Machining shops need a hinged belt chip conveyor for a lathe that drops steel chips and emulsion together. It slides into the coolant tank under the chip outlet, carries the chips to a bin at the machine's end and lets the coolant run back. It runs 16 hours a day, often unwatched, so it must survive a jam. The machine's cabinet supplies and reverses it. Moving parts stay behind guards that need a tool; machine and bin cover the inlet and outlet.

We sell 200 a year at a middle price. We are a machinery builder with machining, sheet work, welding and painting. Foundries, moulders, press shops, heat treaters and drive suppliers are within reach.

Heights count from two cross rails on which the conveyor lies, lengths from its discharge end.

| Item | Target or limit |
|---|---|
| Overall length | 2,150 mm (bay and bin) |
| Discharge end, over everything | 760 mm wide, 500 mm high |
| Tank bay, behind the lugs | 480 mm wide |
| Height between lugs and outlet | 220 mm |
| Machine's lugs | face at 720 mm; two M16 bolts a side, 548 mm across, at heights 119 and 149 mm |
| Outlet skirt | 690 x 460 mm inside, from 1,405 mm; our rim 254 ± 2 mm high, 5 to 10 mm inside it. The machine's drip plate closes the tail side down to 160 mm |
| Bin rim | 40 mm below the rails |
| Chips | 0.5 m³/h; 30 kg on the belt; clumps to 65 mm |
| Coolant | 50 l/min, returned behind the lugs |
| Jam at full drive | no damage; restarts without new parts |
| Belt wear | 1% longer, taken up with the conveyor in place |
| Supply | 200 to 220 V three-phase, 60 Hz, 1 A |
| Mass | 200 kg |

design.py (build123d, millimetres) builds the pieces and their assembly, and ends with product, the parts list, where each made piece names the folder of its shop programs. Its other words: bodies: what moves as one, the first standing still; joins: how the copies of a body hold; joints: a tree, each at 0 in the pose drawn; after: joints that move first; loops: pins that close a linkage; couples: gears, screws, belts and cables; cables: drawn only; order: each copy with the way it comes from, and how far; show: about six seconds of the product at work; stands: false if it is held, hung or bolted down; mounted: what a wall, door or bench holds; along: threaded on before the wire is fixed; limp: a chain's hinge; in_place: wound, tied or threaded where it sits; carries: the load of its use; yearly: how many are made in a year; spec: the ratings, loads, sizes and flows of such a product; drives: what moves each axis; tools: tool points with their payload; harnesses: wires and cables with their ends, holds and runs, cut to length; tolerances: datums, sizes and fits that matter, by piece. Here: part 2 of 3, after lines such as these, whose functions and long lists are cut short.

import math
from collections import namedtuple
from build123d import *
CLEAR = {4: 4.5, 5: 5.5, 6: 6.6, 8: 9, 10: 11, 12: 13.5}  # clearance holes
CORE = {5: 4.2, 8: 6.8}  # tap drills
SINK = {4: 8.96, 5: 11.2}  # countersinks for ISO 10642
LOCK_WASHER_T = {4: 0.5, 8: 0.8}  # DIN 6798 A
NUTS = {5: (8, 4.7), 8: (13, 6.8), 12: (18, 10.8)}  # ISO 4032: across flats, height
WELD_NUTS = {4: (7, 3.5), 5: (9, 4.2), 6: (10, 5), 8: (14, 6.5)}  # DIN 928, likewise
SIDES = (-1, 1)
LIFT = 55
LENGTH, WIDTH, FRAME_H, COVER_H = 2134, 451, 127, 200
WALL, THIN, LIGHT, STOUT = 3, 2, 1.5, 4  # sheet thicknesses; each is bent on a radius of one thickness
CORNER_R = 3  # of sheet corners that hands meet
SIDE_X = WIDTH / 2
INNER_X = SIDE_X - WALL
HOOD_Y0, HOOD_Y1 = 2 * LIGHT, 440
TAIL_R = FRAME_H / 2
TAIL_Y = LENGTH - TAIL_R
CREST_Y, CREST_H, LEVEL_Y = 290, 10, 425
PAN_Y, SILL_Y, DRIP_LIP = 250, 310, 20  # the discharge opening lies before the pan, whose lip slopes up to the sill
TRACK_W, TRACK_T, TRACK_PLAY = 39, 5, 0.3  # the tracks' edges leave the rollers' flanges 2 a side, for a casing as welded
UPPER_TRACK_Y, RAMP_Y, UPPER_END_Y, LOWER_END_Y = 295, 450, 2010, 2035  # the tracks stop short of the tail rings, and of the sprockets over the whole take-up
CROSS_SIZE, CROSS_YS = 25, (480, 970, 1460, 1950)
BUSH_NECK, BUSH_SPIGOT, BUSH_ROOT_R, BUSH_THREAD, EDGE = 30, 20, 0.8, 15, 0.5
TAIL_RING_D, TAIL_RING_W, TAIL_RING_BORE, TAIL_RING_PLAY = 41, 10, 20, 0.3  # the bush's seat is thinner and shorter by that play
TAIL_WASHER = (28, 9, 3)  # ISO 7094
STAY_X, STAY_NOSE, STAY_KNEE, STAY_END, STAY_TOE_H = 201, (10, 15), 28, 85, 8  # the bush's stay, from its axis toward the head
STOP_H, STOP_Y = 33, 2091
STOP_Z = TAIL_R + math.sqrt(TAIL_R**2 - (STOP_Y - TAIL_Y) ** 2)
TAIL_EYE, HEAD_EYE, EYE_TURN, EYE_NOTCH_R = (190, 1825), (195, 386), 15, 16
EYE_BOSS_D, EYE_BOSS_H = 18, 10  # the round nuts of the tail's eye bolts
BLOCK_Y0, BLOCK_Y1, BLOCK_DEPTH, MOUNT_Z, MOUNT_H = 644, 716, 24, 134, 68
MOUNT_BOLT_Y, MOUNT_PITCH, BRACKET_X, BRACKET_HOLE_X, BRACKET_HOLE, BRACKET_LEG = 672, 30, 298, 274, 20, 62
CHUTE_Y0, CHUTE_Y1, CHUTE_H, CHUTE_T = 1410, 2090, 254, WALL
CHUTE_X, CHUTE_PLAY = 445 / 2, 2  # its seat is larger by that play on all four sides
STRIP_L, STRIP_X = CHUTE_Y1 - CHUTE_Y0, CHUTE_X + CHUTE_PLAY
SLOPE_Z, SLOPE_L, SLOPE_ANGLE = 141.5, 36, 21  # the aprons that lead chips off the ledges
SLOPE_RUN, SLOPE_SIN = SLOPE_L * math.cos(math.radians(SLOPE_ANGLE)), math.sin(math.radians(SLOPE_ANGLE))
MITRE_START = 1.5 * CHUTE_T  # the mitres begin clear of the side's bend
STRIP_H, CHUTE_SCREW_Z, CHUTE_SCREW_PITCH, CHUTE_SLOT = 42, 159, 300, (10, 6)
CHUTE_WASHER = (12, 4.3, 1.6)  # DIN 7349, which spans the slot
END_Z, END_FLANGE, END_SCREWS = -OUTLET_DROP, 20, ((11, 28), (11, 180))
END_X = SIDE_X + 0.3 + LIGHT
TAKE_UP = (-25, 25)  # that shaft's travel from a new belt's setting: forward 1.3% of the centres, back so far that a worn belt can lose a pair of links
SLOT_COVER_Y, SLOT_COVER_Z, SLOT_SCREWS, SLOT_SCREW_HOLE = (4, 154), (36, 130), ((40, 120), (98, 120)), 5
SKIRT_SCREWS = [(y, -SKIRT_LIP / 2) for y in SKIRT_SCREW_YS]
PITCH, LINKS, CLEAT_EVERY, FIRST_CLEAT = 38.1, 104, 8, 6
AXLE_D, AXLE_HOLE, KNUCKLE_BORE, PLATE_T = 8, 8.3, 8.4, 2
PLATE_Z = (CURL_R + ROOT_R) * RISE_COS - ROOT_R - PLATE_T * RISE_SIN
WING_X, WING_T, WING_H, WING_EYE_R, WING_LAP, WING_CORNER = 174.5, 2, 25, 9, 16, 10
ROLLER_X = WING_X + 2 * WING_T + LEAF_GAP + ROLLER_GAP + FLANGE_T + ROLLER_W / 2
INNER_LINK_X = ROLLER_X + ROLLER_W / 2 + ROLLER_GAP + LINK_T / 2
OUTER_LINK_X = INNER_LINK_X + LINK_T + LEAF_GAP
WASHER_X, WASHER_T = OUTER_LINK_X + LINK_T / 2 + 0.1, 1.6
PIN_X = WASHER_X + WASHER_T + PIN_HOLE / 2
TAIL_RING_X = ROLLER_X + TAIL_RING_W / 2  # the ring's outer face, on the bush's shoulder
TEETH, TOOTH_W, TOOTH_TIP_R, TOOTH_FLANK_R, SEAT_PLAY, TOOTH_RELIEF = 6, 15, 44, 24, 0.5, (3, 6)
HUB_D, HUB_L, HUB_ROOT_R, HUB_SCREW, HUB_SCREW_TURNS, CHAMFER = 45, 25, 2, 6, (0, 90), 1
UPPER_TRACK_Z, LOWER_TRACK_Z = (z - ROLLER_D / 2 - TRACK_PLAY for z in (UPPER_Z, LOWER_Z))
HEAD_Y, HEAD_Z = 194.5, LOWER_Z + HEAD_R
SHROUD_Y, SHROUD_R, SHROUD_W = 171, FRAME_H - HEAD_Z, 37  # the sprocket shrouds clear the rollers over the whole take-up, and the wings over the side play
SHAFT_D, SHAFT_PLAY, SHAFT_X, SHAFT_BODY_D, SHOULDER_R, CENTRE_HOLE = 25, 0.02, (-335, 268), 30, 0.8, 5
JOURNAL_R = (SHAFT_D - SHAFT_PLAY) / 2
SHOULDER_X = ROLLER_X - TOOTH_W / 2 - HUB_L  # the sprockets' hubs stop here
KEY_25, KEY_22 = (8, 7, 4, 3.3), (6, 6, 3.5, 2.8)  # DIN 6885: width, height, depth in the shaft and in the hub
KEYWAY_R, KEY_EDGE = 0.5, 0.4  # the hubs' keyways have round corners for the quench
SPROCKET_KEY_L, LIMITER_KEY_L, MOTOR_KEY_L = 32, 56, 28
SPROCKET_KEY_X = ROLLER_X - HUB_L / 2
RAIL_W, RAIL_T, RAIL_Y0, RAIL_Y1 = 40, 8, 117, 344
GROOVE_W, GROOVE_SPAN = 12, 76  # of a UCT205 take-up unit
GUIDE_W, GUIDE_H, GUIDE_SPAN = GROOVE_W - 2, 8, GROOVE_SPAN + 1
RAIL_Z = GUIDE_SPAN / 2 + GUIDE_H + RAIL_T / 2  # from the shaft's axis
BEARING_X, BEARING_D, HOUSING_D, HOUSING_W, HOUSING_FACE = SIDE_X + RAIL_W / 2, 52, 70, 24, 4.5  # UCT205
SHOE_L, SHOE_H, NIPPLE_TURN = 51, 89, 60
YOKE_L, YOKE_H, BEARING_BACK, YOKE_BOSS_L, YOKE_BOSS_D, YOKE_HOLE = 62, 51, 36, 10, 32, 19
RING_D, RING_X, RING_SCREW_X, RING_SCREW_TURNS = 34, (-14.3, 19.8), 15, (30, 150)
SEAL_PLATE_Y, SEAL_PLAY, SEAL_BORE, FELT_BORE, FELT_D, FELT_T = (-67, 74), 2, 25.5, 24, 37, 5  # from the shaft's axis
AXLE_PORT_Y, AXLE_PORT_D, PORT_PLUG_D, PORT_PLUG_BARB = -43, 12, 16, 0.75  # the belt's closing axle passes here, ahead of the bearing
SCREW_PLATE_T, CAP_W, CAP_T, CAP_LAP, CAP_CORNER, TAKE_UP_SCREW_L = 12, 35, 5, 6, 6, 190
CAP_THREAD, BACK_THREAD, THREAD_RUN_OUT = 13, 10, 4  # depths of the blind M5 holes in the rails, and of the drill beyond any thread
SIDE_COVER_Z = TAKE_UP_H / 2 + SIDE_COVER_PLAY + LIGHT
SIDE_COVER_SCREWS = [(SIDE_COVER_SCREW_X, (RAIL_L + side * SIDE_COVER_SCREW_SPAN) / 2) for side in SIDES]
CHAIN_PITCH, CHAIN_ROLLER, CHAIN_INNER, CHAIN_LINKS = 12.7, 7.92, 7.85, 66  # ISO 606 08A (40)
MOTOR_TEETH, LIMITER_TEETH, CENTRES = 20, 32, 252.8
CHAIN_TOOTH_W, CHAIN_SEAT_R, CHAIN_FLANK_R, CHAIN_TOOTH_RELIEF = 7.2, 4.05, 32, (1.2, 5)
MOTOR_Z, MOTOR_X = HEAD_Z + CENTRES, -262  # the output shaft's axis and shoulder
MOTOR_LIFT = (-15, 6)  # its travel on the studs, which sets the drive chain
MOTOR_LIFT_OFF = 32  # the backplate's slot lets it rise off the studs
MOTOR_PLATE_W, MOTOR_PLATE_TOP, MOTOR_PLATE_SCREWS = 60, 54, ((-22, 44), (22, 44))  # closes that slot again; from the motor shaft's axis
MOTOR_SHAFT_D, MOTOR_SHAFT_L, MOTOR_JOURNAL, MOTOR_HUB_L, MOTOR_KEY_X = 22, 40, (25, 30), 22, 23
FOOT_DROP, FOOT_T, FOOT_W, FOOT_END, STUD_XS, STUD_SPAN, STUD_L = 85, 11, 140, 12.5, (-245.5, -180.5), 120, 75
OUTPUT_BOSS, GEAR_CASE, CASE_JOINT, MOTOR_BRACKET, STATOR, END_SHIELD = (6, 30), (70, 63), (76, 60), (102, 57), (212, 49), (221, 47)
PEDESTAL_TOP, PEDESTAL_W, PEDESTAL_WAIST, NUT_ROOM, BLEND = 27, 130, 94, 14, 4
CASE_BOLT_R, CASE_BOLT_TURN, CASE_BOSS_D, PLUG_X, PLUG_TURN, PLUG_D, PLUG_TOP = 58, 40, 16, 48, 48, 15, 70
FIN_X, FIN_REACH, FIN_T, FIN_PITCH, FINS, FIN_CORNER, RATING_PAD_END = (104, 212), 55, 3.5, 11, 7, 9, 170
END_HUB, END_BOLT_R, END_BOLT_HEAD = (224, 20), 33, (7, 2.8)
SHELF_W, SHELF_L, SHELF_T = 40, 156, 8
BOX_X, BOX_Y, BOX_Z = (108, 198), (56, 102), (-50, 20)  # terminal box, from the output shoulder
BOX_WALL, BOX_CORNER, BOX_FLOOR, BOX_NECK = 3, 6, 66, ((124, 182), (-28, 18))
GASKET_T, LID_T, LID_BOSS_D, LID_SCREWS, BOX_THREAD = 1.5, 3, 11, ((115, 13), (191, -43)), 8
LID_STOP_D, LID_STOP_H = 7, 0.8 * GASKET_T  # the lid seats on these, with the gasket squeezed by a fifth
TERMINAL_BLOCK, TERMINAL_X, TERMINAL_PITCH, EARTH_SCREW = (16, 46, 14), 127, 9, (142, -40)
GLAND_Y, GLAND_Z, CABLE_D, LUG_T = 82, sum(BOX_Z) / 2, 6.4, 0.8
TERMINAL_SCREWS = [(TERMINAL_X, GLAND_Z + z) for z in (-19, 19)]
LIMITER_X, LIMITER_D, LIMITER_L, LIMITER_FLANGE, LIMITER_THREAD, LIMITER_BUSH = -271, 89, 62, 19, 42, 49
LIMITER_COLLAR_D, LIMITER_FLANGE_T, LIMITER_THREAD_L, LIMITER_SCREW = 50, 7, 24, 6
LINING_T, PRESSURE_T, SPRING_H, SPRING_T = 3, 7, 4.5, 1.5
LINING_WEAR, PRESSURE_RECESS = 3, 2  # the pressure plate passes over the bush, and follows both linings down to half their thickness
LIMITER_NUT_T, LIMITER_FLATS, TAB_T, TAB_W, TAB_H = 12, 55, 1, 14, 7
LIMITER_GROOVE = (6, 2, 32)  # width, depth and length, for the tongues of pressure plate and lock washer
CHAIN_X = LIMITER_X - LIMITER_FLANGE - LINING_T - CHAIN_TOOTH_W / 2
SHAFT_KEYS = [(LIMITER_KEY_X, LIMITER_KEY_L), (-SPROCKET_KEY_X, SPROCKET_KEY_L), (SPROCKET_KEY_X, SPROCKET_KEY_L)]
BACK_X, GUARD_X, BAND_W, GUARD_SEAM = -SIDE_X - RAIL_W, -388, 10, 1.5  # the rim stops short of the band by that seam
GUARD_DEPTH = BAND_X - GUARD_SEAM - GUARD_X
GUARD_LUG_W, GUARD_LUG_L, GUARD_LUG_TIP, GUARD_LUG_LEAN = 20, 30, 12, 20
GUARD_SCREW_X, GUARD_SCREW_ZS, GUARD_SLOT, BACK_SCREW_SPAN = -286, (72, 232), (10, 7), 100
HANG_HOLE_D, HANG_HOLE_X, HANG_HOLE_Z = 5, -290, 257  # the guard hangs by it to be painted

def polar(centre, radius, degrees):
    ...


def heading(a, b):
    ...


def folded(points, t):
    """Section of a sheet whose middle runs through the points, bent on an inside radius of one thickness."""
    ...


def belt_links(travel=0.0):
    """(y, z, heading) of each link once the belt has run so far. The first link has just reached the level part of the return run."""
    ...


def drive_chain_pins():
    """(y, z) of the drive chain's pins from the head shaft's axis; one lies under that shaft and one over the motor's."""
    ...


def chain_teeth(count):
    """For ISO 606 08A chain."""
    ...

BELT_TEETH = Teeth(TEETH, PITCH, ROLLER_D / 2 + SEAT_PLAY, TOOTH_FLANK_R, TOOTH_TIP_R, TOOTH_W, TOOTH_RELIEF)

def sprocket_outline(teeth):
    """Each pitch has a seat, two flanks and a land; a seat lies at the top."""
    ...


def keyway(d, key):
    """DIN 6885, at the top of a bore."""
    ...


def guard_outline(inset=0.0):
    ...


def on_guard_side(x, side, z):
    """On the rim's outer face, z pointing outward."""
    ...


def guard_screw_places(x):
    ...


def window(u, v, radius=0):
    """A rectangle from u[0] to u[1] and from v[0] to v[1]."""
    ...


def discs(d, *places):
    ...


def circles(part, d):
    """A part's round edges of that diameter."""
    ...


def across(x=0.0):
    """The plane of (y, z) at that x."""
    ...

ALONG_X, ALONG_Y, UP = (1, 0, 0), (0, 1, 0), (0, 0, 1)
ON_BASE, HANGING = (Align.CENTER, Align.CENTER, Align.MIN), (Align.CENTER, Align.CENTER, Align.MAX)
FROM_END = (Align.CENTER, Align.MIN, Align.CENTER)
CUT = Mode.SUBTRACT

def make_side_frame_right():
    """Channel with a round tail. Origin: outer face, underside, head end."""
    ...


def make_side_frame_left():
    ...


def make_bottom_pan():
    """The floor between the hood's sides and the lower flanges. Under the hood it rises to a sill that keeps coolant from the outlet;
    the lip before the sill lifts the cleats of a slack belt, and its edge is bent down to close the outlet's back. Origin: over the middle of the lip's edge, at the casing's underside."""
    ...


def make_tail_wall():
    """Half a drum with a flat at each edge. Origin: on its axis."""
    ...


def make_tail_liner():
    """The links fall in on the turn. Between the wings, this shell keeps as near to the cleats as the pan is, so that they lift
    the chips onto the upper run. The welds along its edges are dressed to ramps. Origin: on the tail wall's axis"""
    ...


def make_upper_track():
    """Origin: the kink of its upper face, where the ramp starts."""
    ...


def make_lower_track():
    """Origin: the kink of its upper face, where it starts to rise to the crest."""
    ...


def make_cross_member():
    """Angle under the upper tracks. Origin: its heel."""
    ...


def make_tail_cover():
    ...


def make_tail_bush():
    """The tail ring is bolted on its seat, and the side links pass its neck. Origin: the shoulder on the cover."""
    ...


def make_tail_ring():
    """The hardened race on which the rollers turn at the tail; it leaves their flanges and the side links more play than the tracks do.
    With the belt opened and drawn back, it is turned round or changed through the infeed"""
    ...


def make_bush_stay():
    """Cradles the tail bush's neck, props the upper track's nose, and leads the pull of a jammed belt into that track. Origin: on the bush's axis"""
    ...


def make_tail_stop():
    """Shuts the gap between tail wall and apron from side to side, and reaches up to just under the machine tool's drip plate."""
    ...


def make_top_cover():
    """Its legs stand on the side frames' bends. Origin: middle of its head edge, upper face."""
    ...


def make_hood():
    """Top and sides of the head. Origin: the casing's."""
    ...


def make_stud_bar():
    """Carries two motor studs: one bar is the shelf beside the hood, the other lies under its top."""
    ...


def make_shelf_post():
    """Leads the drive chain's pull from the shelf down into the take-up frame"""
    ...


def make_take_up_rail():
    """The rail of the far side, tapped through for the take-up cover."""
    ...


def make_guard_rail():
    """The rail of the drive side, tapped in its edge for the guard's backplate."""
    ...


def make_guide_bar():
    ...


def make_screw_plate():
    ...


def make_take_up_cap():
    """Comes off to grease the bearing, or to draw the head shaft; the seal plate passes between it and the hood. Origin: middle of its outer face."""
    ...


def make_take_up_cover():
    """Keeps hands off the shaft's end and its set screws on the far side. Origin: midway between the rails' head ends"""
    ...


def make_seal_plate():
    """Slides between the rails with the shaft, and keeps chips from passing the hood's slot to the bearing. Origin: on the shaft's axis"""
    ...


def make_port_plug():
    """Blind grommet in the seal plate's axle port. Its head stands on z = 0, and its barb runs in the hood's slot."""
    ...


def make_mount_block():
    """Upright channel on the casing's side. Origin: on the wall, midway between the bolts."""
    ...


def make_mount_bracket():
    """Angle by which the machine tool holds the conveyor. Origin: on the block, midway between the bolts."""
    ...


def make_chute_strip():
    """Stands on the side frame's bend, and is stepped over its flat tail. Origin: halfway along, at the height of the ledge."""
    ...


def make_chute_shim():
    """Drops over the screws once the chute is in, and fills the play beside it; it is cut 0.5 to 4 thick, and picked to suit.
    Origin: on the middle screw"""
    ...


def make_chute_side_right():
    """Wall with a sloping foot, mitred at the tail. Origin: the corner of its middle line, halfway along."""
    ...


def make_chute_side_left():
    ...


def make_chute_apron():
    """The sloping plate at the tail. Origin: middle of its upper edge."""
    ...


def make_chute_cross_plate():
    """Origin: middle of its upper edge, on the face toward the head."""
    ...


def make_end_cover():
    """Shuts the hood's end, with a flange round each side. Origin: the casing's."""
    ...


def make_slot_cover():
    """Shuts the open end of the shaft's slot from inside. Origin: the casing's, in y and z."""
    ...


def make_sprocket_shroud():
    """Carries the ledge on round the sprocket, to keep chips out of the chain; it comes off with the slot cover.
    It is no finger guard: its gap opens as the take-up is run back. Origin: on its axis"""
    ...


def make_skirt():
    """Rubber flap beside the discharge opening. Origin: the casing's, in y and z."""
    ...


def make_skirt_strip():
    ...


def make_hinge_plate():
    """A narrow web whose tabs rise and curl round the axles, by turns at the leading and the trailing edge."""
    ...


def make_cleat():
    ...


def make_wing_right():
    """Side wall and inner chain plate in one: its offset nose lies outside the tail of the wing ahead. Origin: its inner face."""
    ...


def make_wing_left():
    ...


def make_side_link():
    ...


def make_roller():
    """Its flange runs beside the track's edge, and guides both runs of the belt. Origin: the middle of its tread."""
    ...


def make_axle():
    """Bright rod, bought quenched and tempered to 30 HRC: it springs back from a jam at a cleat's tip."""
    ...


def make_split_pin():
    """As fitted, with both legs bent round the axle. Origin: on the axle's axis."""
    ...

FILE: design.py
# ---- Head shaft
def make_head_shaft():
    """Bright bar with a long journal at each end, for sprocket, bearing and limiter. Origin: on its axis, in the casing's middle."""
    with BuildPart() as part:
        extrude(across() * discs(SHAFT_BODY_D), SHOULDER_X, both=True)
        chamfer(part.edges().filter_by(GeomType.CIRCLE), EDGE)
        extrude(across(SHAFT_X[0]) * discs(2 * JOURNAL_R), SHAFT_X[1] - SHAFT_X[0], dir=ALONG_X)
        left_end, *roots, right_end = circles(part, 2 * JOURNAL_R).sort_by(Axis.X)
        fillet(roots, SHOULDER_R)
        chamfer([left_end, right_end], CHAMFER)
        with Locations(*(Location((x, 0, 0), outward(side)) for x, side in zip(SHAFT_X, SIDES))):
            Cone(0, CENTRE_HOLE / 2, CENTRE_HOLE / 2 / math.tan(math.radians(30)), align=HANGING, mode=CUT)
        with BuildSketch(Plane.XY.offset(SHAFT_D / 2 - KEY_25[2])):  # DIN 6885 keyways
            for x, length in SHAFT_KEYS:
                with Locations((x, 0)):
                    SlotOverall(length, KEY_25[0])
        extrude(amount=KEY_25[1], mode=CUT)
    return part.part


def toothed_plate(teeth):
    """Lies about x = 0."""
    face, (thinning, height) = teeth.width / 2, teeth.relief
    with BuildPart() as part:
        extrude(across() * sprocket_outline(teeth), face, both=True)
        with BuildSketch():
            Polygon((face + thinning, teeth.tip_r - 2 * height), (face + thinning, teeth.tip_r + height), (face - 2 * thinning, teeth.tip_r + height), align=None)
            mirror(about=Plane.YZ)
        revolve(axis=Axis.X, mode=CUT)
    return part.part


def hub_screw_places(teeth, hub_l):
    """On a sprocket's axis, z pointing outward: the first screw stands over the key."""
    return [Location(((teeth.width + hub_l) / 2, 0, 0), (turn, 0, 0)) for turn in HUB_SCREW_TURNS]


def hubbed_sprocket(teeth, hub_l, bore, key):
    """Its hub points to +x, and has two set screws."""
    with BuildPart() as part:
        add(toothed_plate(teeth))
        extrude(across(teeth.width / 2) * discs(HUB_D), hub_l, dir=ALONG_X)
        root, end = circles(part, HUB_D).sort_by(Axis.X)
        fillet(root, HUB_ROOT_R)
        with Locations(across()):
            Hole(bore / 2)  # H7
        chamfer([end, *circles(part, bore)], CHAMFER)
        extrude(across() * keyway(bore, key), teeth.width + hub_l, both=True, mode=CUT)
        with Locations(*hub_screw_places(teeth, hub_l)):
            Cylinder(HUB_SCREW / 2, HUB_D, align=ON_BASE, mode=CUT)
    return part.part


def make_belt_sprocket():
    return hubbed_sprocket(BELT_TEETH, HUB_L, SHAFT_D, KEY_25)


def make_motor_sprocket():
    return hubbed_sprocket(chain_teeth(MOTOR_TEETH), MOTOR_HUB_L, MOTOR_SHAFT_D, KEY_22)


def make_limiter_sprocket():
    """Lies between the limiter's linings, and runs on its bush in a jam."""
    with BuildPart() as part:
        add(toothed_plate(chain_teeth(LIMITER_TEETH)))
        with Locations(across()):
            Hole(LIMITER_BUSH / 2)  # H7
        chamfer(circles(part, LIMITER_BUSH), EDGE)
    return part.part


def make_bearing_housing():
    """UCT205 take-up unit with its outer ring and seals; the boss for the screw points to +y."""
    boss = Plane.XZ.offset(YOKE_BOSS_L - YOKE_L)
    with BuildPart() as part:
        with BuildSketch(across()):
            Circle(HOUSING_D / 2)
            RectangleRounded(SHOE_L, SHOE_H, 3)
            add(window((0, YOKE_L), (-YOKE_H / 2, YOKE_H / 2), 6))
            add(window((BEARING_BACK, YOKE_L - YOKE_BOSS_L), (-YOKE_BOSS_D / 2, YOKE_BOSS_D / 2), 3), mode=CUT)
        extrude(amount=HOUSING_W / 2, both=True)
        extrude(boss * discs(YOKE_BOSS_D), YOKE_BOSS_L, dir=ALONG_Y)
        extrude(boss * discs(YOKE_HOLE), YOKE_BOSS_L, dir=ALONG_Y, mode=CUT)
        with Locations(*((0, 0, side * (GROOVE_SPAN / 2 + GUIDE_H)) for side in SIDES)):
            Box(GROOVE_W, HOUSING_D, 2 * GUIDE_H, mode=CUT)
        with Locations(*(across(side * HOUSING_W / 2) for side in SIDES)):
            Cylinder(BEARING_D / 2, 2 * HOUSING_FACE, mode=CUT)
        with Locations(across()):
            Hole(RING_D / 2 + 0.05)
        with Locations(Rot(NIPPLE_TURN, 0, 0) * Pos(0, 0, HOUSING_D / 2 - 1)):  # DIN 71412 B grease nipple, angled toward the cap
            add(hexagon(9, 10))
            with Locations(Location((0, 0, 6), (45, 0, 0))):
                Cylinder(2, 10, align=ON_BASE)
                with Locations((0, 0, 11)):
                    Sphere(3.2)
    return part.part


def make_bearing_ring():
    """The unit's wide inner ring, with two M6 set screws at its outer end."""
    with BuildPart() as part:
        extrude(across(RING_X[0]) * discs(RING_D), RING_X[1] - RING_X[0], dir=ALONG_X)
        with Locations(across()):
            Hole(SHAFT_D / 2)
        with Locations(*(Location((RING_SCREW_X, 0, 0), (turn, 0, 0)) for turn in RING_SCREW_TURNS)):
            Cylinder(6 / 2, RING_D, align=ON_BASE, mode=CUT)
    return part.part


def make_felt_ring():
    """Grips the shaft and turns with it; the bearing's ring presses it on the seal plate, and that on the hood."""
    return ring(FELT_D, FELT_BORE, FELT_T)


# ---- Drive
def gear_case():
    """A barrel that flows into its pedestal, which is scooped out for the nuts on the foot."""
    (front, _), (back, radius), (first, last) = OUTPUT_BOSS, GEAR_CASE, (x - MOTOR_X for x in STUD_XS)
    sole, waist = FOOT_T - FOOT_DROP, PEDESTAL_WAIST / 2
    with BuildPart() as part:
        with BuildSketch(across(front)) as section:
            Polygon((-FOOT_W / 2, sole), (FOOT_W / 2, sole), (PEDESTAL_W / 2, PEDESTAL_TOP), (-PEDESTAL_W / 2, PEDESTAL_TOP), align=None)
            Circle(radius)
            add(discs(CASE_BOSS_D, *(polar((0, 0), CASE_BOLT_R, 90 + side * CASE_BOLT_TURN) for side in SIDES)))
            fillet(section.vertices().filter_by_position(Axis.Y, 0, radius - 1), BLEND)
        extrude(amount=back - front)
        with BuildSketch(Plane.XY.offset(sole)) as plan:
            add(window((front, back + BLEND), (-waist, waist), BLEND))
            add(window((first + NUT_ROOM, last - NUT_ROOM), (-FOOT_W / 2, FOOT_W / 2), 2 * BLEND))
            fillet([plan.vertices().sort_by_distance((first + NUT_ROOM, side * waist, 0))[0] for side in SIDES], NUT_ROOM - BLEND)
        extrude(amount=FOOT_DROP + PLUG_TOP, mode=Mode.INTERSECT)
        extrude(Plane.XY.offset(-FOOT_DROP) * window((first - FOOT_END, last + FOOT_END), (-FOOT_W / 2, FOOT_W / 2), 9), FOOT_T)
        with Locations(*((x, side * STUD_SPAN / 2, sole) for x in (first, last) for side in SIDES)):
            Cylinder(CLEAR[8] / 2, FOOT_T, align=HANGING, mode=CUT)
        plug = Plane(Rot(PLUG_TURN, 0, 0) * Pos(PLUG_X, 0, PLUG_TOP))  # for grease
        extrude(plug * discs(PLUG_D), -PLUG_D)
        fillet(circles(part, PLUG_D).sort_by(Axis.Z)[-1], 2)
        with Locations(plug.offset(-3)):
            add(hexagon(5, 3), mode=CUT)
    return part.part


def cooling_fins():
    """Level at the sides and upright above and below, with round corners."""
    with BuildPart() as part:
        with BuildSketch(across(FIN_X[0])), GridLocations(0, FIN_PITCH, 1, FINS):
            SlotOverall(2 * FIN_REACH, FIN_T)
        extrude(amount=FIN_X[1] - FIN_X[0])
        extrude(window(FIN_X, (-FIN_REACH - 0.1, FIN_REACH + 0.1), FIN_CORNER), FIN_REACH, both=True, mode=Mode.INTERSECT)
        add(part.part.rotate(Axis.X, 90))
    return part.part


def make_gearmotor_case():
    """Foot-mounted inline gearmotor. Origin: the output shaft's shoulder; the motor lies toward +x."""
    sections = (OUTPUT_BOSS, (GEAR_CASE[0], OUTPUT_BOSS[1]), CASE_JOINT, MOTOR_BRACKET, STATOR, END_SHIELD, END_HUB)
    pad = (FINS - 1) * FIN_PITCH / 2 - FIN_PITCH
    back, floor, mouth = (Plane.XZ.offset(-y) for y in (BOX_Y[0], BOX_FLOOR, BOX_Y[1]))
    gland = across(BOX_X[1]) * Pos(GLAND_Y, GLAND_Z)
    with BuildPart() as part:
        with BuildSketch() as barrel:
            for start, (end, radius) in zip((0, *(end for end, _ in sections)), sections):
                add(window((start, end), (0, radius)))
            for corner, radius in ((MOTOR_BRACKET, 3), (END_SHIELD, 7), (END_HUB, 2)):
                fillet(barrel.vertices().sort_by_distance((*corner, 0))[0], radius)
        revolve(axis=Axis.X)
        add(gear_case())
        add(cooling_fins())
        extrude(window((FIN_X[0], RATING_PAD_END), (-pad - FIN_T, pad + FIN_T), 2), FIN_REACH + 1)
        with Locations(across(END_SHIELD[0])), PolarLocations(END_BOLT_R, 4, 45):
            add(hexagon(*END_BOLT_HEAD))
        extrude(back * window(*BOX_NECK), -BOX_Y[0], dir=ALONG_Y)  # terminal box
        extrude(back * window(BOX_X, BOX_Z, BOX_CORNER), BOX_Y[1] - BOX_Y[0], dir=ALONG_Y)
        extrude(floor * box_room(), BOX_Y[1] - BOX_FLOOR, dir=ALONG_Y, mode=CUT)
        extrude(mouth * discs(4, *LID_SCREWS), -BOX_THREAD, dir=ALONG_Y, mode=CUT)
        extrude(floor * discs(4, EARTH_SCREW, *TERMINAL_SCREWS), -BOX_THREAD, dir=ALONG_Y, mode=CUT)
        extrude(gland * discs(24), -BOX_THREAD, dir=ALONG_X)
        extrude(gland * discs(16), -BOX_THREAD, dir=ALONG_X, mode=CUT)  # M16 x 1.5
        extrude(across() * discs(MOTOR_JOURNAL[0] + 0.1), MOTOR_JOURNAL[1] + 0.1, dir=ALONG_X, mode=CUT)
    return part.part


def box_room():
    """The inside of the terminal box, with a boss for each of the lid's screws."""
    with BuildSketch() as outline:
        add(window(BOX_X, BOX_Z, BOX_CORNER))
        offset(amount=-BOX_WALL)
        add(discs(LID_BOSS_D, *LID_SCREWS), mode=CUT)
    return outline.sketch


def make_terminal_gasket():
    """Origin: the gearmotor's, in x and z."""
    with BuildPart() as part:
        extrude(Plane.XZ * (window(BOX_X, BOX_Z, BOX_CORNER) - box_room() - discs(LID_STOP_D + 0.4, *LID_SCREWS)), GASKET_T, dir=ALONG_Y)
    return part.part


def make_terminal_lid():
    """Origin: the gearmotor's, in x and z."""
    with BuildPart() as part:
        extrude(Plane.XZ * window(BOX_X, BOX_Z, BOX_CORNER), LID_T, dir=ALONG_Y)
        fillet(part.edges().group_by(Axis.Y)[-1], 1.5)
        extrude(Plane.XZ * discs(LID_STOP_D, *LID_SCREWS), -LID_STOP_H, dir=ALONG_Y)
        extrude(Plane.XZ * discs(CLEAR[4], *LID_SCREWS), LID_T, both=True, mode=CUT)
    return part.part


def make_terminal_block():
    """Three screw terminals, U, V and W, entered from +x. Origin: middle of its underside, which faces -y."""
    wide, long, high = TERMINAL_BLOCK
    with BuildPart() as part:
        Box(wide, LID_T, long, align=FROM_END)
        Box(wide, high, 3 * TERMINAL_PITCH, align=FROM_END)
        extrude(Plane.XZ * discs(CLEAR[4], *((0, z - GLAND_Z) for _, z in TERMINAL_SCREWS)), LID_T, dir=ALONG_Y, mode=CUT)
        with Locations(across(wide / 2) * Pos(high / 2, 0), Plane.XZ.offset(-high)), GridLocations(0, TERMINAL_PITCH, 1, 3):
            Cylinder(2, 6, mode=CUT)
    return part.part


def make_gearmotor_shaft():
    with BuildPart() as part:
        extrude(across() * discs(MOTOR_SHAFT_D - SHAFT_PLAY), -MOTOR_SHAFT_L, dir=ALONG_X)
        chamfer(part.edges().sort_by(Axis.X)[0], 1)
        extrude(across() * discs(MOTOR_JOURNAL[0]), MOTOR_JOURNAL[1], dir=ALONG_X)
        with BuildSketch(Plane.XY.offset(MOTOR_SHAFT_D / 2 - KEY_22[2])):  # DIN 6885 keyway
            with Locations((-MOTOR_KEY_X, 0)):
                SlotOverall(MOTOR_KEY_L, KEY_22[0])
        extrude(amount=KEY_22[1], mode=CUT)
    return part.part


def make_drive_chain():
    """Endless 08A roller chain. Origin: the head shaft's axis, in the chain's middle plane."""
    pins, leaf = drive_chain_pins(), 1.5
    with BuildPart() as part:
        for first, height in ((0, 12), (1, 10.4)):
            x = CHAIN_INNER / 2 + first * (leaf + 0.1)
            with BuildSketch(across(x), across(-x - leaf)):
                links = [(pins[k - 1], pins[k]) for k in range(first, CHAIN_LINKS, 2)]
                with Locations(*(Location(((a[0] + b[0]) / 2, (a[1] + b[1]) / 2, 0), heading(a, b)) for a, b in links)):
                    SlotCenterToCenter(CHAIN_PITCH, height)
            extrude(amount=leaf)
        extrude(across() * discs(CHAIN_ROLLER, *pins), CHAIN_INNER / 2, both=True)
        extrude(across() * discs(4, *pins), 8.2, both=True)
    return part.part


def ring(outside, bore, height):
    with BuildPart() as part:
        Cylinder(outside / 2, height, align=ON_BASE)
        Hole(bore / 2)
    return part.part


def make_limiter_hub():
    """Flanged hub of the torque limiter. Origin: its inner end; it points to -x."""
    with BuildPart() as part:
        extrude(across() * discs(LIMITER_THREAD), -LIMITER_L, dir=ALONG_X)
        extrude(across() * discs(LIMITER_COLLAR_D), -LIMITER_FLANGE, dir=ALONG_X)
        extrude(across(-LIMITER_FLANGE) * discs(LIMITER_D), LIMITER_FLANGE_T, dir=ALONG_X)
        extrude(across() * (discs(SHAFT_D) + keyway(SHAFT_D, KEY_25)), -LIMITER_L, dir=ALONG_X, mode=CUT)
        wide, deep, long = LIMITER_GROOVE
        extrude(across(-LIMITER_L) * window((LIMITER_THREAD / 2 - deep, LIMITER_THREAD / 2), (-wide / 2, wide / 2)), long, dir=ALONG_X, mode=CUT)
        with Locations((-LIMITER_SCREW, 0, 0)):
            Cylinder(HUB_SCREW / 2, LIMITER_COLLAR_D / 2, align=ON_BASE, mode=CUT)
    return part.part


def make_limiter_lining():
    return ring(LIMITER_D, LIMITER_BUSH + 0.2, LINING_T)


def make_limiter_bush():
    return ring(LIMITER_BUSH - 0.05, LIMITER_THREAD + 0.1, CHAIN_TOOTH_W + 2 * LINING_T + PRESSURE_RECESS - LINING_WEAR)


def tongued_ring(outside, height):
    """Slides along the limiter's hub, and turns with it by a tongue in its groove."""
    wide, deep, _ = LIMITER_GROOVE
    with BuildPart() as part:
        add(ring(outside, LIMITER_THREAD + 0.3, height))
        extrude(window((0.1 - wide / 2, wide / 2 - 0.1), (LIMITER_THREAD / 2 - deep + 0.2, LIMITER_THREAD / 2 + 1)), height)
    return part.part


def make_limiter_pressure_plate():
    with BuildPart() as part:
        add(tongued_ring(LIMITER_D, PRESSURE_T))
        Cylinder(LIMITER_BUSH / 2 + 0.5, PRESSURE_RECESS, align=ON_BASE, mode=CUT)
    return part.part


def make_limiter_disc_spring():
    """As pressed by the nut. There is only one, so that the limiter can't be set higher than the belt bears."""
    inner, outer, t = LIMITER_THREAD / 2 + 0.2, LIMITER_D / 2 - 2, SPRING_T
    with BuildPart() as part:
        with BuildSketch(Plane.XZ):
            Polygon((outer - 2, 0), (outer, 0), (outer, t), (inner + 2, SPRING_H), (inner, SPRING_H), (inner, SPRING_H - t), align=None)
        revolve(axis=Axis.Z)
    return part.part


def make_limiter_lock_washer():
    """As fitted, with its tab bent up against a flat of the nut."""
    with BuildPart() as part:
        add(tongued_ring(LIMITER_FLATS + 2 * TAB_T, TAB_T))
        extrude(window((-TAB_W / 2, TAB_W / 2), (LIMITER_FLATS / 2, LIMITER_FLATS / 2 + TAB_T)), TAB_H)
    return part.part


def make_limiter_nut():
    return nut(LIMITER_THREAD, LIMITER_FLATS, LIMITER_NUT_T)


# ---- Chain guard. Origins: on the head shaft's axis, at each piece's outer (-x) face.
def make_guard_backplate():
    with BuildPart() as part:
        extrude(across() * guard_outline(THIN), WALL, dir=ALONG_X)
        with BuildSketch(across()):
            SlotCenterPoint((sum(TAKE_UP) / 2, 0), (TAKE_UP[1], 0), RING_D + 4)
            SlotCenterPoint((0, CENTRES + (MOTOR_LIFT[0] + MOTOR_LIFT_OFF) / 2), (0, CENTRES + MOTOR_LIFT_OFF), MOTOR_SHAFT_D + 6)  # the gear case covers it
            add(discs(CLEAR[4], *((y, CENTRES + z) for y, z in MOTOR_PLATE_SCREWS)))
            with GridLocations(BACK_SCREW_SPAN, 2 * RAIL_Z, 2, 2):
                Circle(CLEAR[5] / 2)
        extrude(amount=WALL, mode=CUT)
    return part.part


def make_motor_slot_plate():
    """Drops in behind the backplate once the gearmotor stands, and keeps fingers from passing its slot to the chain. Origin: on the motor shaft's axis"""
    with BuildPart() as part:
        with BuildSketch(across()):
            add(window((-MOTOR_PLATE_W / 2, MOTOR_PLATE_W / 2), (MOTOR_LIFT[1], MOTOR_PLATE_TOP), CORNER_R))
            add(discs(MOTOR_SHAFT_D + 4, (0, MOTOR_LIFT[1])), mode=CUT)  # clears the shaft at its highest
            add(discs(CLEAR[4], *MOTOR_PLATE_SCREWS), mode=CUT)
        extrude(amount=LIGHT / 2, both=True)
    return part.part


def guard_hoop(t, width):
    with BuildPart() as part:
        with BuildSketch(across()):
            add(guard_outline())
            add(guard_outline(t), mode=CUT)
        extrude(amount=width)
    return part.part


def make_guard_band():
    """Drawn round the backplate's edge and welded to it; the guard's rim stands flush before it."""
    return guard_hoop(THIN, BAND_W)


def make_guard_lug():
    """Welded inside the band. The guard touches only these four, whose tips lead it on; its flat sides spring to suit.
    Origin: its outer face, on the screw"""
    root = (BACK_X - WALL - GUARD_SCREW_X, -THIN / 2)
    knee = polar(root, GUARD_LUG_L, 180)
    with BuildPart() as part:
        extrude(Plane.XZ * folded([root, knee, polar(knee, GUARD_LUG_TIP, 180 + GUARD_LUG_LEAN)], THIN), GUARD_LUG_W / 2, both=True)
        Hole(CLEAR[6] / 2)
    return part.part


def make_guard_rim():
    edge = GUARD_X + LIGHT
    with BuildPart() as part:
        add(guard_hoop(LIGHT, GUARD_DEPTH - LIGHT))
        with BuildSketch(*guard_screw_places(GUARD_SCREW_X - edge)):
            SlotOverall(*GUARD_SLOT, rotation=90)  # under the screws' heads
        extrude(amount=2 * LIGHT, both=True, mode=CUT)
        with Locations(on_guard_side(HANG_HOLE_X - edge, -1, HANG_HOLE_Z)):
            Hole(HANG_HOLE_D / 2, 2 * LIGHT)
    return part.part


def make_guard_face():
    """Set back by half the rim's thickness, for the corner weld."""
    with BuildPart() as part:
        extrude(across() * guard_outline(LIGHT / 2), LIGHT, dir=ALONG_X)
    return part.part


# ---- Standard parts. A screw bears on z = 0 and points to -z; nuts and washers stand on z = 0.
def blind_thread(d, depth):
    """The room of a blind tapped hole."""
    with BuildPart() as part:
        Cylinder(d / 2, depth, align=HANGING)
        Cylinder(CORE[d] / 2, depth + THREAD_RUN_OUT, align=HANGING)
        with Locations((0, 0, -depth - THREAD_RUN_OUT)):
            Cone(0, CORE[d] / 2, 0.3 * CORE[d], align=HANGING)
    return part.part


def hexagon(flats, height):
    with BuildPart() as part:
        with BuildSketch():
            RegularPolygon(flats / 2, 6, major_radius=False)
        extrude(amount=height)
    return part.part


def chamfered_hexagon(flats, height):
    corner = flats / math.sqrt(3) + 0.1
    drop = (corner - flats / 2) * 0.7
    with BuildPart() as part:
        add(hexagon(flats, height))
        with BuildSketch(Plane.XZ):
            Polygon((0, 0), (flats / 2 - 0.1, 0), (corner, drop), (corner, height - drop), (flats / 2 - 0.1, height), (0, height), align=None)
        revolve(axis=Axis.Z, mode=Mode.INTERSECT)
    return part.part


def nut(d, flats, height):
    with BuildPart() as part:
        add(chamfered_hexagon(flats, height))
        Hole(d / 2)
    return part.part


def shank(d, length):
    with BuildPart() as part:
        Cylinder(d / 2, length, align=HANGING)
        chamfer(part.edges().sort_by(Axis.Z)[0], 0.6)
    return part.part


def hex_bolt(d, length, flats, head):
    with BuildPart() as part:
        add(shank(d, length))
        add(chamfered_hexagon(flats, head))
    return part.part


def set_screw(d, length):
    with BuildPart() as part:
        add(shank(d, length))
        with Locations((0, 0, -d / 2)):
            add(hexagon(d / 2, d), mode=CUT)
    return part.part


def domed_screw(d, length, across_head, rim, height, crown):
    with BuildPart() as part:
        add(shank(d, length))
        with BuildSketch(Plane.XZ):
            with BuildLine():
                Polyline((crown / 2, height), (0, height), (0, 0), (across_head / 2, 0), (across_head / 2, rim))
                RadiusArc((crown / 2, height), (across_head / 2, rim), across_head / 2)
            make_face()
        revolve(axis=Axis.Z)
    return part.part


def button_screw(d, length):
    with BuildPart() as part:
        add(domed_screw(d, length, 1.9 * d, 0.08 * d, 0.55 * d, 0.76 * d))
        with Locations((0, 0, 0.15 * d)):
            add(hexagon((d + 1) / 2, d), mode=CUT)
    return part.part


def pan_screw(d, length, height):
    with BuildPart() as part:
        add(domed_screw(d, length, 2 * d, 0.45 * height, height, 1.2 * d))
        with Locations((0, 0, height)):
            Box(d, d / 5, height, mode=CUT)
            Box(d / 5, d, height, mode=CUT)
    return part.part


def countersunk_screw(d, length):
    with BuildPart() as part:
        add(shank(d, length))
        Cone(d / 2, SINK[d] / 2, (SINK[d] - d) / 2, align=HANGING)
        with Locations((0, 0, -0.4 * d)):
            add(hexagon((d + 1) / 2, d), mode=CUT)
    return part.part


def weld_nut(d):
    """As welded, with its four projections sunk into the sheet."""
    flats, height = WELD_NUTS[d]
    with BuildPart() as part:
        Box(flats, flats, height, align=ON_BASE)
        chamfer(part.edges().filter_by(Axis.Z), EDGE)
        Hole(d / 2)
    return part.part


def make_tail_eye_nut():
    """Round weld nut, M10."""
    with BuildPart() as part:
        add(ring(EYE_BOSS_D, 10, EYE_BOSS_H))
        chamfer(circles(part, EYE_BOSS_D), EDGE)
    return part.part


def make_skirt_nut():
    """M5, with a nylon insert."""
    with BuildPart() as part:
        add(nut(5, *NUTS[5]))
        add(ring(7.5, 5, 6.2))
        chamfer(circles(part, 7.5).sort_by(Axis.Z)[-1], EDGE)
    return part.part


def parallel_key(key, length):
    with BuildPart() as part:
        with BuildSketch():
            SlotOverall(length, key[0])
        extrude(amount=key[1])
        chamfer(part.edges().filter_by(Axis.Z, reverse=True), KEY_EDGE)
    return part.part


def eye_bolt(d, length, outside, inside, centre):
    with BuildPart() as part:
        add(shank(d, length))
        Cone(d + 0.5, 0.8 * d, 0.7 * d, align=ON_BASE)
        with Locations((0, 0, centre)):
            Torus((outside + inside) / 4, (outside - inside) / 4, rotation=(90, 0, 90))
    return part.part


def make_cable_gland():
    with BuildPart() as part:
        with Locations((0, 0, 5.5)):
            Cylinder(21.2 / 2, 19.5, align=ON_BASE)
        chamfer(part.edges().sort_by(Axis.Z)[-1], 3)
        Cylinder(15.2 / 2, 5.5, align=ON_BASE)
        add(hexagon(19, 3.5))
        Cylinder(16 / 2, 8, align=HANGING)
        Hole(CABLE_D / 2)
    return part.part


# ---- Places
def point(x, y, z):
    """From the casing's heights to the product's."""
    return [x, y, z + LIFT]


def at(x=0.0, y=0.0, z=0.0, turn=(0, 0, 0)):
    return Location(tuple(point(x, y, z)), turn)


def on_motor(x, y, z):
    return tuple(point(MOTOR_X + x, HEAD_Y + y, MOTOR_Z + z))


def outward(side):
    """Turns a screw so that its head points to that side."""
    return (0, 90 * side, 0)


def beneath(depth):
    """Takes a nut from its screw's place to the far side of the sheet."""
    return Location((0, 0, -depth), (180, 0, 0))


def flipped(side):
    """Turns a piece of the right side over for the left."""
    return (0, 90 - 90 * side, 0)


BELT = belt_links()
TRACK_X, CHUTE_Y = INNER_X - TRACK_W / 2, CHUTE_Y0 + STRIP_L / 2
FOOT_Z = MOTOR_Z - FOOT_DROP
STUDS = [(x, HEAD_Y + side * STUD_SPAN / 2) for x in STUD_XS for side in SIDES]

if __name__ == "__main__":
    links = [at(0, y, z, (way, 0, 0)) for y, z, way in BELT]
    bearings = [at(s * BEARING_X, HEAD_Y, HEAD_Z, flipped(s)) for s in SIDES]
    sprockets = [at(s * ROLLER_X, HEAD_Y, HEAD_Z, (0, 0, 90 + 90 * s)) for s in SIDES]
    head, motor = at(0, HEAD_Y, HEAD_Z), at(0, HEAD_Y, MOTOR_Z)
    chute_seats = [at(s * (CHUTE_X - CHUTE_T), CHUTE_Y + k * CHUTE_SCREW_PITCH, CHUTE_SCREW_Z, outward(-s)) for s in SIDES for k in (-1, 0, 1)]

    mount_seats = [at(s * (SIDE_X + BLOCK_DEPTH), MOUNT_BOLT_Y, MOUNT_Z + k * MOUNT_PITCH / 2, outward(s)) for s in SIDES for k in SIDES]
    tail_seats = [at(s * TAIL_RING_X, TAIL_Y, TAIL_R, outward(-s)) for s in SIDES]
    earth_lug = Location(on_motor(EARTH_SCREW[0], BOX_FLOOR + LUG_T, EARTH_SCREW[1]), (-90, 0, 0))

    def hub_screws(hub, x, d, key):
        """One on the key, one on the shaft."""
        return [hub * Rot(turn, 0, 0) * Pos(x, 0, tip + HUB_SCREW) for turn, tip in zip(HUB_SCREW_TURNS, (d / 2 - key[2] + key[1], (d - SHAFT_PLAY) / 2))]

    set_screws = [
        *(place for hub in sprockets for place in hub_screws(hub, (TOOTH_W + HUB_L) / 2, SHAFT_D, KEY_25)),
        *hub_screws(motor, CHAIN_X + (CHAIN_TOOTH_W + MOTOR_HUB_L) / 2, MOTOR_SHAFT_D, KEY_22),
        hub_screws(head, LIMITER_X - LIMITER_SCREW, SHAFT_D, KEY_25)[0],
    ]

    def on_limiter(x):
        return at(x, HEAD_Y, HEAD_Z, outward(-1))

    upper_track, lower_track, cross_member, bush_stay = make_upper_track(), make_lower_track(), make_cross_member(), make_bush_stay()
    tail_cover, tail_bush, chute_strip, stud_bar = make_tail_cover(), make_tail_bush(), make_chute_strip(), make_stud_bar()
    guard_rail, take_up_rail, guide_bar = make_guard_rail(), make_take_up_rail(), make_guide_bar()
    screw_plate, take_up_cap, mount_block, mount_bracket = make_screw_plate(), make_take_up_cap(), make_mount_block(), make_mount_bracket()
    slot_cover, sprocket_shroud, skirt, skirt_strip = make_slot_cover(), make_sprocket_shroud(), make_skirt(), make_skirt_strip()
    seal_plate, port_plug, felt_ring, tail_ring, tail_washer = make_seal_plate(), make_port_plug(), make_felt_ring(), make_tail_ring(), ring(*TAIL_WASHER)
    hinge_plate, cleat, wing_left, wing_right = make_hinge_plate(), make_cleat(), make_wing_left(), make_wing_right()
    side_link, roller, axle, split_pin = make_side_link(), make_roller(), make_axle(), make_split_pin()
    belt_sprocket, bearing_housing, bearing_ring, lining = make_belt_sprocket(), make_bearing_housing(), make_bearing_ring(), make_limiter_lining()
    washer_m8, lock_washer_m4, lock_washer_m8 = ring(16, 8.4, WASHER_T), ring(8, 4.3, LOCK_WASHER_T[4]), ring(15, 8.4, LOCK_WASHER_T[8])
    chute_shim, chute_washer, guard_lug, tail_eye_nut = make_chute_shim(), ring(*CHUTE_WASHER), make_guard_lug(), make_tail_eye_nut()
    nut_m8, nut_m12 = (nut(d, *NUTS[d]) for d in (8, 12))
    slot_cover_nut, end_cover_nut, guard_nut, mount_nut = (weld_nut(d) for d in WELD_NUTS)
    chute_screw, cover_screw, skirt_screw, skirt_nut = button_screw(4, 12), button_screw(5, 10), button_screw(5, 16), make_skirt_nut()
    motor_slot_screw = button_screw(4, 10)
    guard_screw, slot_screw, cap_screw = pan_screw(6, 10, 4.6), countersunk_screw(4, 10), countersunk_screw(5, 16)
    bolt_m8, take_up_screw, stud = hex_bolt(8, 16, 13, 5.3), hex_bolt(12, TAKE_UP_SCREW_L, 18, 7.5), shank(8, STUD_L)
    hub_screw, ring_screw, sprocket_key = set_screw(HUB_SCREW, HUB_SCREW), set_screw(6, 6), parallel_key(KEY_25, SPROCKET_KEY_L)
    head_eye, tail_eye = eye_bolt(12, 22, 50, 30, 26), eye_bolt(10, 18, 41, 25, 21)  # JIS B 1168
    box_screw, lid_screw = pan_screw(4, 8, 3.1), pan_screw(4, 10, 3.1)

    assembly = Compound(children=[
        at(0, PAN_Y) * make_bottom_pan(),  # Bottom pan-1
        at(-SIDE_X, HOOD_Y1) * make_side_frame_left(),  # Side frame left-1
        at(SIDE_X, HOOD_Y1) * make_side_frame_right(),  # Side frame right-1
        at(0, TAIL_Y, TAIL_R) * make_tail_wall(),  # Tail wall-1
        at(0, TAIL_Y, TAIL_R) * make_tail_liner(),  # Tail liner-1
        *[at(s * TRACK_X, RAMP_Y, UPPER_TRACK_Z) * upper_track for s in SIDES],  # Upper track
        *[at(s * TRACK_X, LEVEL_Y, LOWER_TRACK_Z) * lower_track for s in SIDES],  # Lower track
        *[at(0, y, UPPER_TRACK_Z - TRACK_T) * cross_member for y in CROSS_YS],  # Cross member
        *[at(s * (INNER_X + STOUT / 2), TAIL_Y, TAIL_R) * tail_cover for s in SIDES],  # Tail cover
        *[at(s * INNER_X, TAIL_Y, TAIL_R, outward(-s)) * tail_bush for s in SIDES],  # Tail bush
        *[at(s * STAY_X, TAIL_Y, TAIL_R) * bush_stay for s in SIDES],  # Bush stay
        *[place * tail_ring for place in tail_seats],  # Tail ring
        *[place * Pos(0, 0, TAIL_RING_W) * tail_washer for place in tail_seats],  # Tail washer
        *[place * Pos(0, 0, TAIL_RING_W + TAIL_WASHER[2]) * bolt_m8 for place in tail_seats],  # Tail bolt
        at(0, STOP_Y, STOP_Z) * make_tail_stop(),  # Tail stop-1
        at(0, HOOD_Y1, COVER_H) * make_top_cover(),  # Top cover-1
        at() * make_hood(),  # Hood-1
        at(STUD_XS[0], HEAD_Y, COVER_H) * stud_bar,  # Stud bar-1
        at(STUD_XS[1], HEAD_Y, COVER_H - WALL) * stud_bar,  # Stud bar-2
        at(-BEARING_X, HEAD_Y, COVER_H - SHELF_T) * make_shelf_post(),  # Shelf post-1
        *[at(x, y, COVER_H - WALL - SHELF_T + STUD_L) * stud for x, y in STUDS],  # Motor stud
        *[at(-BEARING_X, RAIL_Y0, HEAD_Z + k * RAIL_Z) * guard_rail for k in SIDES],  # Guard rail
        *[at(BEARING_X, RAIL_Y0, HEAD_Z + k * RAIL_Z) * take_up_rail for k in SIDES],  # Take-up rail
        *[at(s * BEARING_X, RAIL_Y0, HEAD_Z + k * (GUIDE_SPAN + GUIDE_H) / 2) * guide_bar for s in SIDES for k in SIDES],  # Guide bar
        *[at(s * BEARING_X, RAIL_Y1, HEAD_Z) * screw_plate for s in SIDES],  # Screw plate
        *[at(s * SIDE_X, MOUNT_BOLT_Y, MOUNT_Z, flipped(s)) * mount_block for s in SIDES],  # Mount block
        *[at(s * (STRIP_X + STOUT / 2), CHUTE_Y, FRAME_H) * chute_strip for s in SIDES],  # Chute strip
        *[at(s * TAIL_EYE[0], TAIL_EYE[1], FRAME_H) * tail_eye_nut for s in SIDES],  # Tail eye nut
        *[at(s * HEAD_EYE[0], HEAD_EYE[1], COVER_H - WALL, (180, 0, 0)) * nut_m12 for s in SIDES],  # Head eye nut
        *[at(s * TAIL_EYE[0], TAIL_EYE[1], FRAME_H + EYE_BOSS_H) * tail_eye for s in SIDES],  # Tail eye bolt
        *[at(s * HEAD_EYE[0], HEAD_EYE[1], COVER_H, (0, 0, EYE_TURN)) * head_eye for s in SIDES],  # Head eye bolt
        *[at(s * (SIDE_X + BLOCK_DEPTH), MOUNT_BOLT_Y, MOUNT_Z, flipped(s)) * mount_bracket for s in SIDES],  # Mount bracket
        *[place * Pos(0, 0, STOUT) * lock_washer_m8 for place in mount_seats],  # Mount washer
        *[place * Pos(0, 0, STOUT + LOCK_WASHER_T[8]) * bolt_m8 for place in mount_seats],  # Mount bolt
        *[place * beneath(STOUT) * mount_nut for place in mount_seats],  # Mount nut
        at(CHUTE_T / 2 - CHUTE_X, CHUTE_Y, SLOPE_Z) * make_chute_side_left(),  # Chute side left-1
        at(CHUTE_X - CHUTE_T / 2, CHUTE_Y, SLOPE_Z) * make_chute_side_right(),  # Chute side right-1
        at(0, CHUTE_Y0 + CHUTE_PLAY, CHUTE_H) * make_chute_cross_plate(),  # Chute cross plate-1
        at(0, CHUTE_Y1 - CHUTE_PLAY, SLOPE_Z - MITRE_START * SLOPE_SIN, (SLOPE_ANGLE, 0, 0)) * make_chute_apron(),  # Chute apron-1
        *[at(s * (CHUTE_X + CHUTE_PLAY / 2), CHUTE_Y, CHUTE_SCREW_Z) * chute_shim for s in SIDES],  # Chute shim
        *[place * chute_washer for place in chute_seats],  # Chute washer
        *[place * Pos(0, 0, CHUTE_WASHER[2]) * chute_screw for place in chute_seats],  # Chute screw
        at() * make_end_cover(),  # End cover-1
        *[at(s * END_X, y, z, outward(s)) * cover_screw for s in SIDES for y, z in END_SCREWS],  # End cover screw
        *[at(s * INNER_X, y, z, outward(-s)) * end_cover_nut for s in SIDES for y, z in END_SCREWS],  # End cover nut
        *[at(s * (INNER_X - THIN / 2)) * slot_cover for s in SIDES],  # Slot cover
        *[at(s * (INNER_X - THIN - SHROUD_W / 2), SHROUD_Y, HEAD_Z) * sprocket_shroud for s in SIDES],  # Sprocket shroud
        *[at(s * SIDE_X, y, z, outward(s)) * slot_screw for s in SIDES for y, z in SLOT_SCREWS],  # Slot cover screw
        *[at(s * (INNER_X - THIN), y, z, outward(-s)) * slot_cover_nut for s in SIDES for y, z in SLOT_SCREWS],  # Slot cover nut
        *[at(s * (SIDE_X + THIN / 2)) * skirt for s in SIDES],  # Skirt
        *[at(s * (SIDE_X + 1.5 * THIN)) * skirt_strip for s in SIDES],  # Skirt strip
        *[at(s * (SIDE_X + 2 * THIN), y, z, outward(s)) * skirt_screw for s in SIDES for y, z in SKIRT_SCREWS],  # Skirt screw
        *[at(s * INNER_X, y, z, outward(-s)) * skirt_nut for s in SIDES for y, z in SKIRT_SCREWS],  # Skirt nut
        *[link * hinge_plate for link in links],  # Hinge plate
        *[link * Pos(0, PITCH / 2, PLATE_Z + PLATE_T / 2) * cleat for link in links[FIRST_CLEAT::CLEAT_EVERY]],  # Cleat
        *[link * axle for link in links],  # Axle
        *[link * Pos(-WING_X, 0, 0) * wing_left for link in links],  # Wing left
        *[link * Pos(WING_X, 0, 0) * wing_right for link in links],  # Wing right
        *[link * Location((s * ROLLER_X, 0, 0), outward(s)) * roller for s in SIDES for link in links],  # Roller
        *[link * Pos(s * (INNER_LINK_X if k % 2 else OUTER_LINK_X), 0, 0) * side_link for s in SIDES for k, link in enumerate(links)],  # Side link
        *[link * Location((s * WASHER_X, 0, 0), outward(s)) * washer_m8 for s in SIDES for link in links],  # Axle washer
        *[link * Pos(s * PIN_X, 0, 0) * split_pin for s in SIDES for link in links],  # Split pin
        head * make_head_shaft(),  # Head shaft-1
        *[head * Pos(s * SPROCKET_KEY_X, 0, SHAFT_D / 2 - KEY_25[2]) * sprocket_key for s in SIDES],  # Sprocket key
        *[place * belt_sprocket for place in sprockets],  # Belt sprocket
        *[place * hub_screw for place in set_screws],  # Hub set screw
        *[at(s * (SIDE_X + LIGHT / 2), HEAD_Y, HEAD_Z) * seal_plate for s in SIDES],  # Seal plate
        *[at(s * (SIDE_X + LIGHT), HEAD_Y + AXLE_PORT_Y, HEAD_Z, outward(s)) * port_plug for s in SIDES],  # Port plug
        *[at(s * (SIDE_X + LIGHT), HEAD_Y, HEAD_Z, outward(s)) * felt_ring for s in SIDES],  # Felt ring
        *[place * bearing_housing for place in bearings],  # Bearing housing
        *[place * bearing_ring for place in bearings],  # Bearing ring
        *[place * Rot(turn, 0, 0) * Pos(RING_SCREW_X, 0, JOURNAL_R + 6) * ring_screw for place in bearings for turn in RING_SCREW_TURNS],  # Bearing set screw
        *[at(s * BEARING_X, HEAD_Y + BEARING_BACK + TAKE_UP_SCREW_L, HEAD_Z, (-90, 0, 0)) * take_up_screw for s in SIDES],  # Take-up screw
        *[at(s * BEARING_X, RAIL_Y1 + SCREW_PLATE_T, HEAD_Z, (-90, 0, 0)) * nut_m12 for s in SIDES],  # Take-up lock nut
        *[at(s * BEARING_X, RAIL_Y0 - CAP_T, HEAD_Z) * take_up_cap for s in SIDES],  # Take-up cap
        *[at(s * BEARING_X, RAIL_Y0 - CAP_T, HEAD_Z + k * RAIL_Z, (90, 0, 0)) * cap_screw for s in SIDES for k in SIDES],  # Cap screw
        at(BEARING_X, RAIL_Y0, HEAD_Z) * make_take_up_cover(),  # Take-up cover-1
        *[at(BEARING_X + x, RAIL_Y0 + y, HEAD_Z + k * SIDE_COVER_Z, flipped(k)) * cover_screw for k in SIDES for x, y in SIDE_COVER_SCREWS],  # Take-up cover screw
        motor * Pos(MOTOR_X, 0, 0) * make_gearmotor_case(),  # Gearmotor case-1
        motor * Pos(MOTOR_X, 0, 0) * make_gearmotor_shaft(),  # Gearmotor shaft-1
        Location(on_motor(BOX_X[1], GLAND_Y, GLAND_Z), outward(1)) * make_cable_gland(),  # Cable gland-1
        Location(on_motor(TERMINAL_X, BOX_FLOOR, GLAND_Z)) * make_terminal_block(),  # Terminal block-1
        *[Location(on_motor(x, BOX_FLOOR + LID_T, z), (-90, 0, 0)) * box_screw for x, z in TERMINAL_SCREWS],  # Terminal block screw
        earth_lug * lock_washer_m4,  # Earth lock washer-1
        earth_lug * Pos(0, 0, LOCK_WASHER_T[4]) * box_screw,  # Earth screw-1
        Location(on_motor(0, BOX_Y[1], 0)) * make_terminal_gasket(),  # Terminal gasket-1
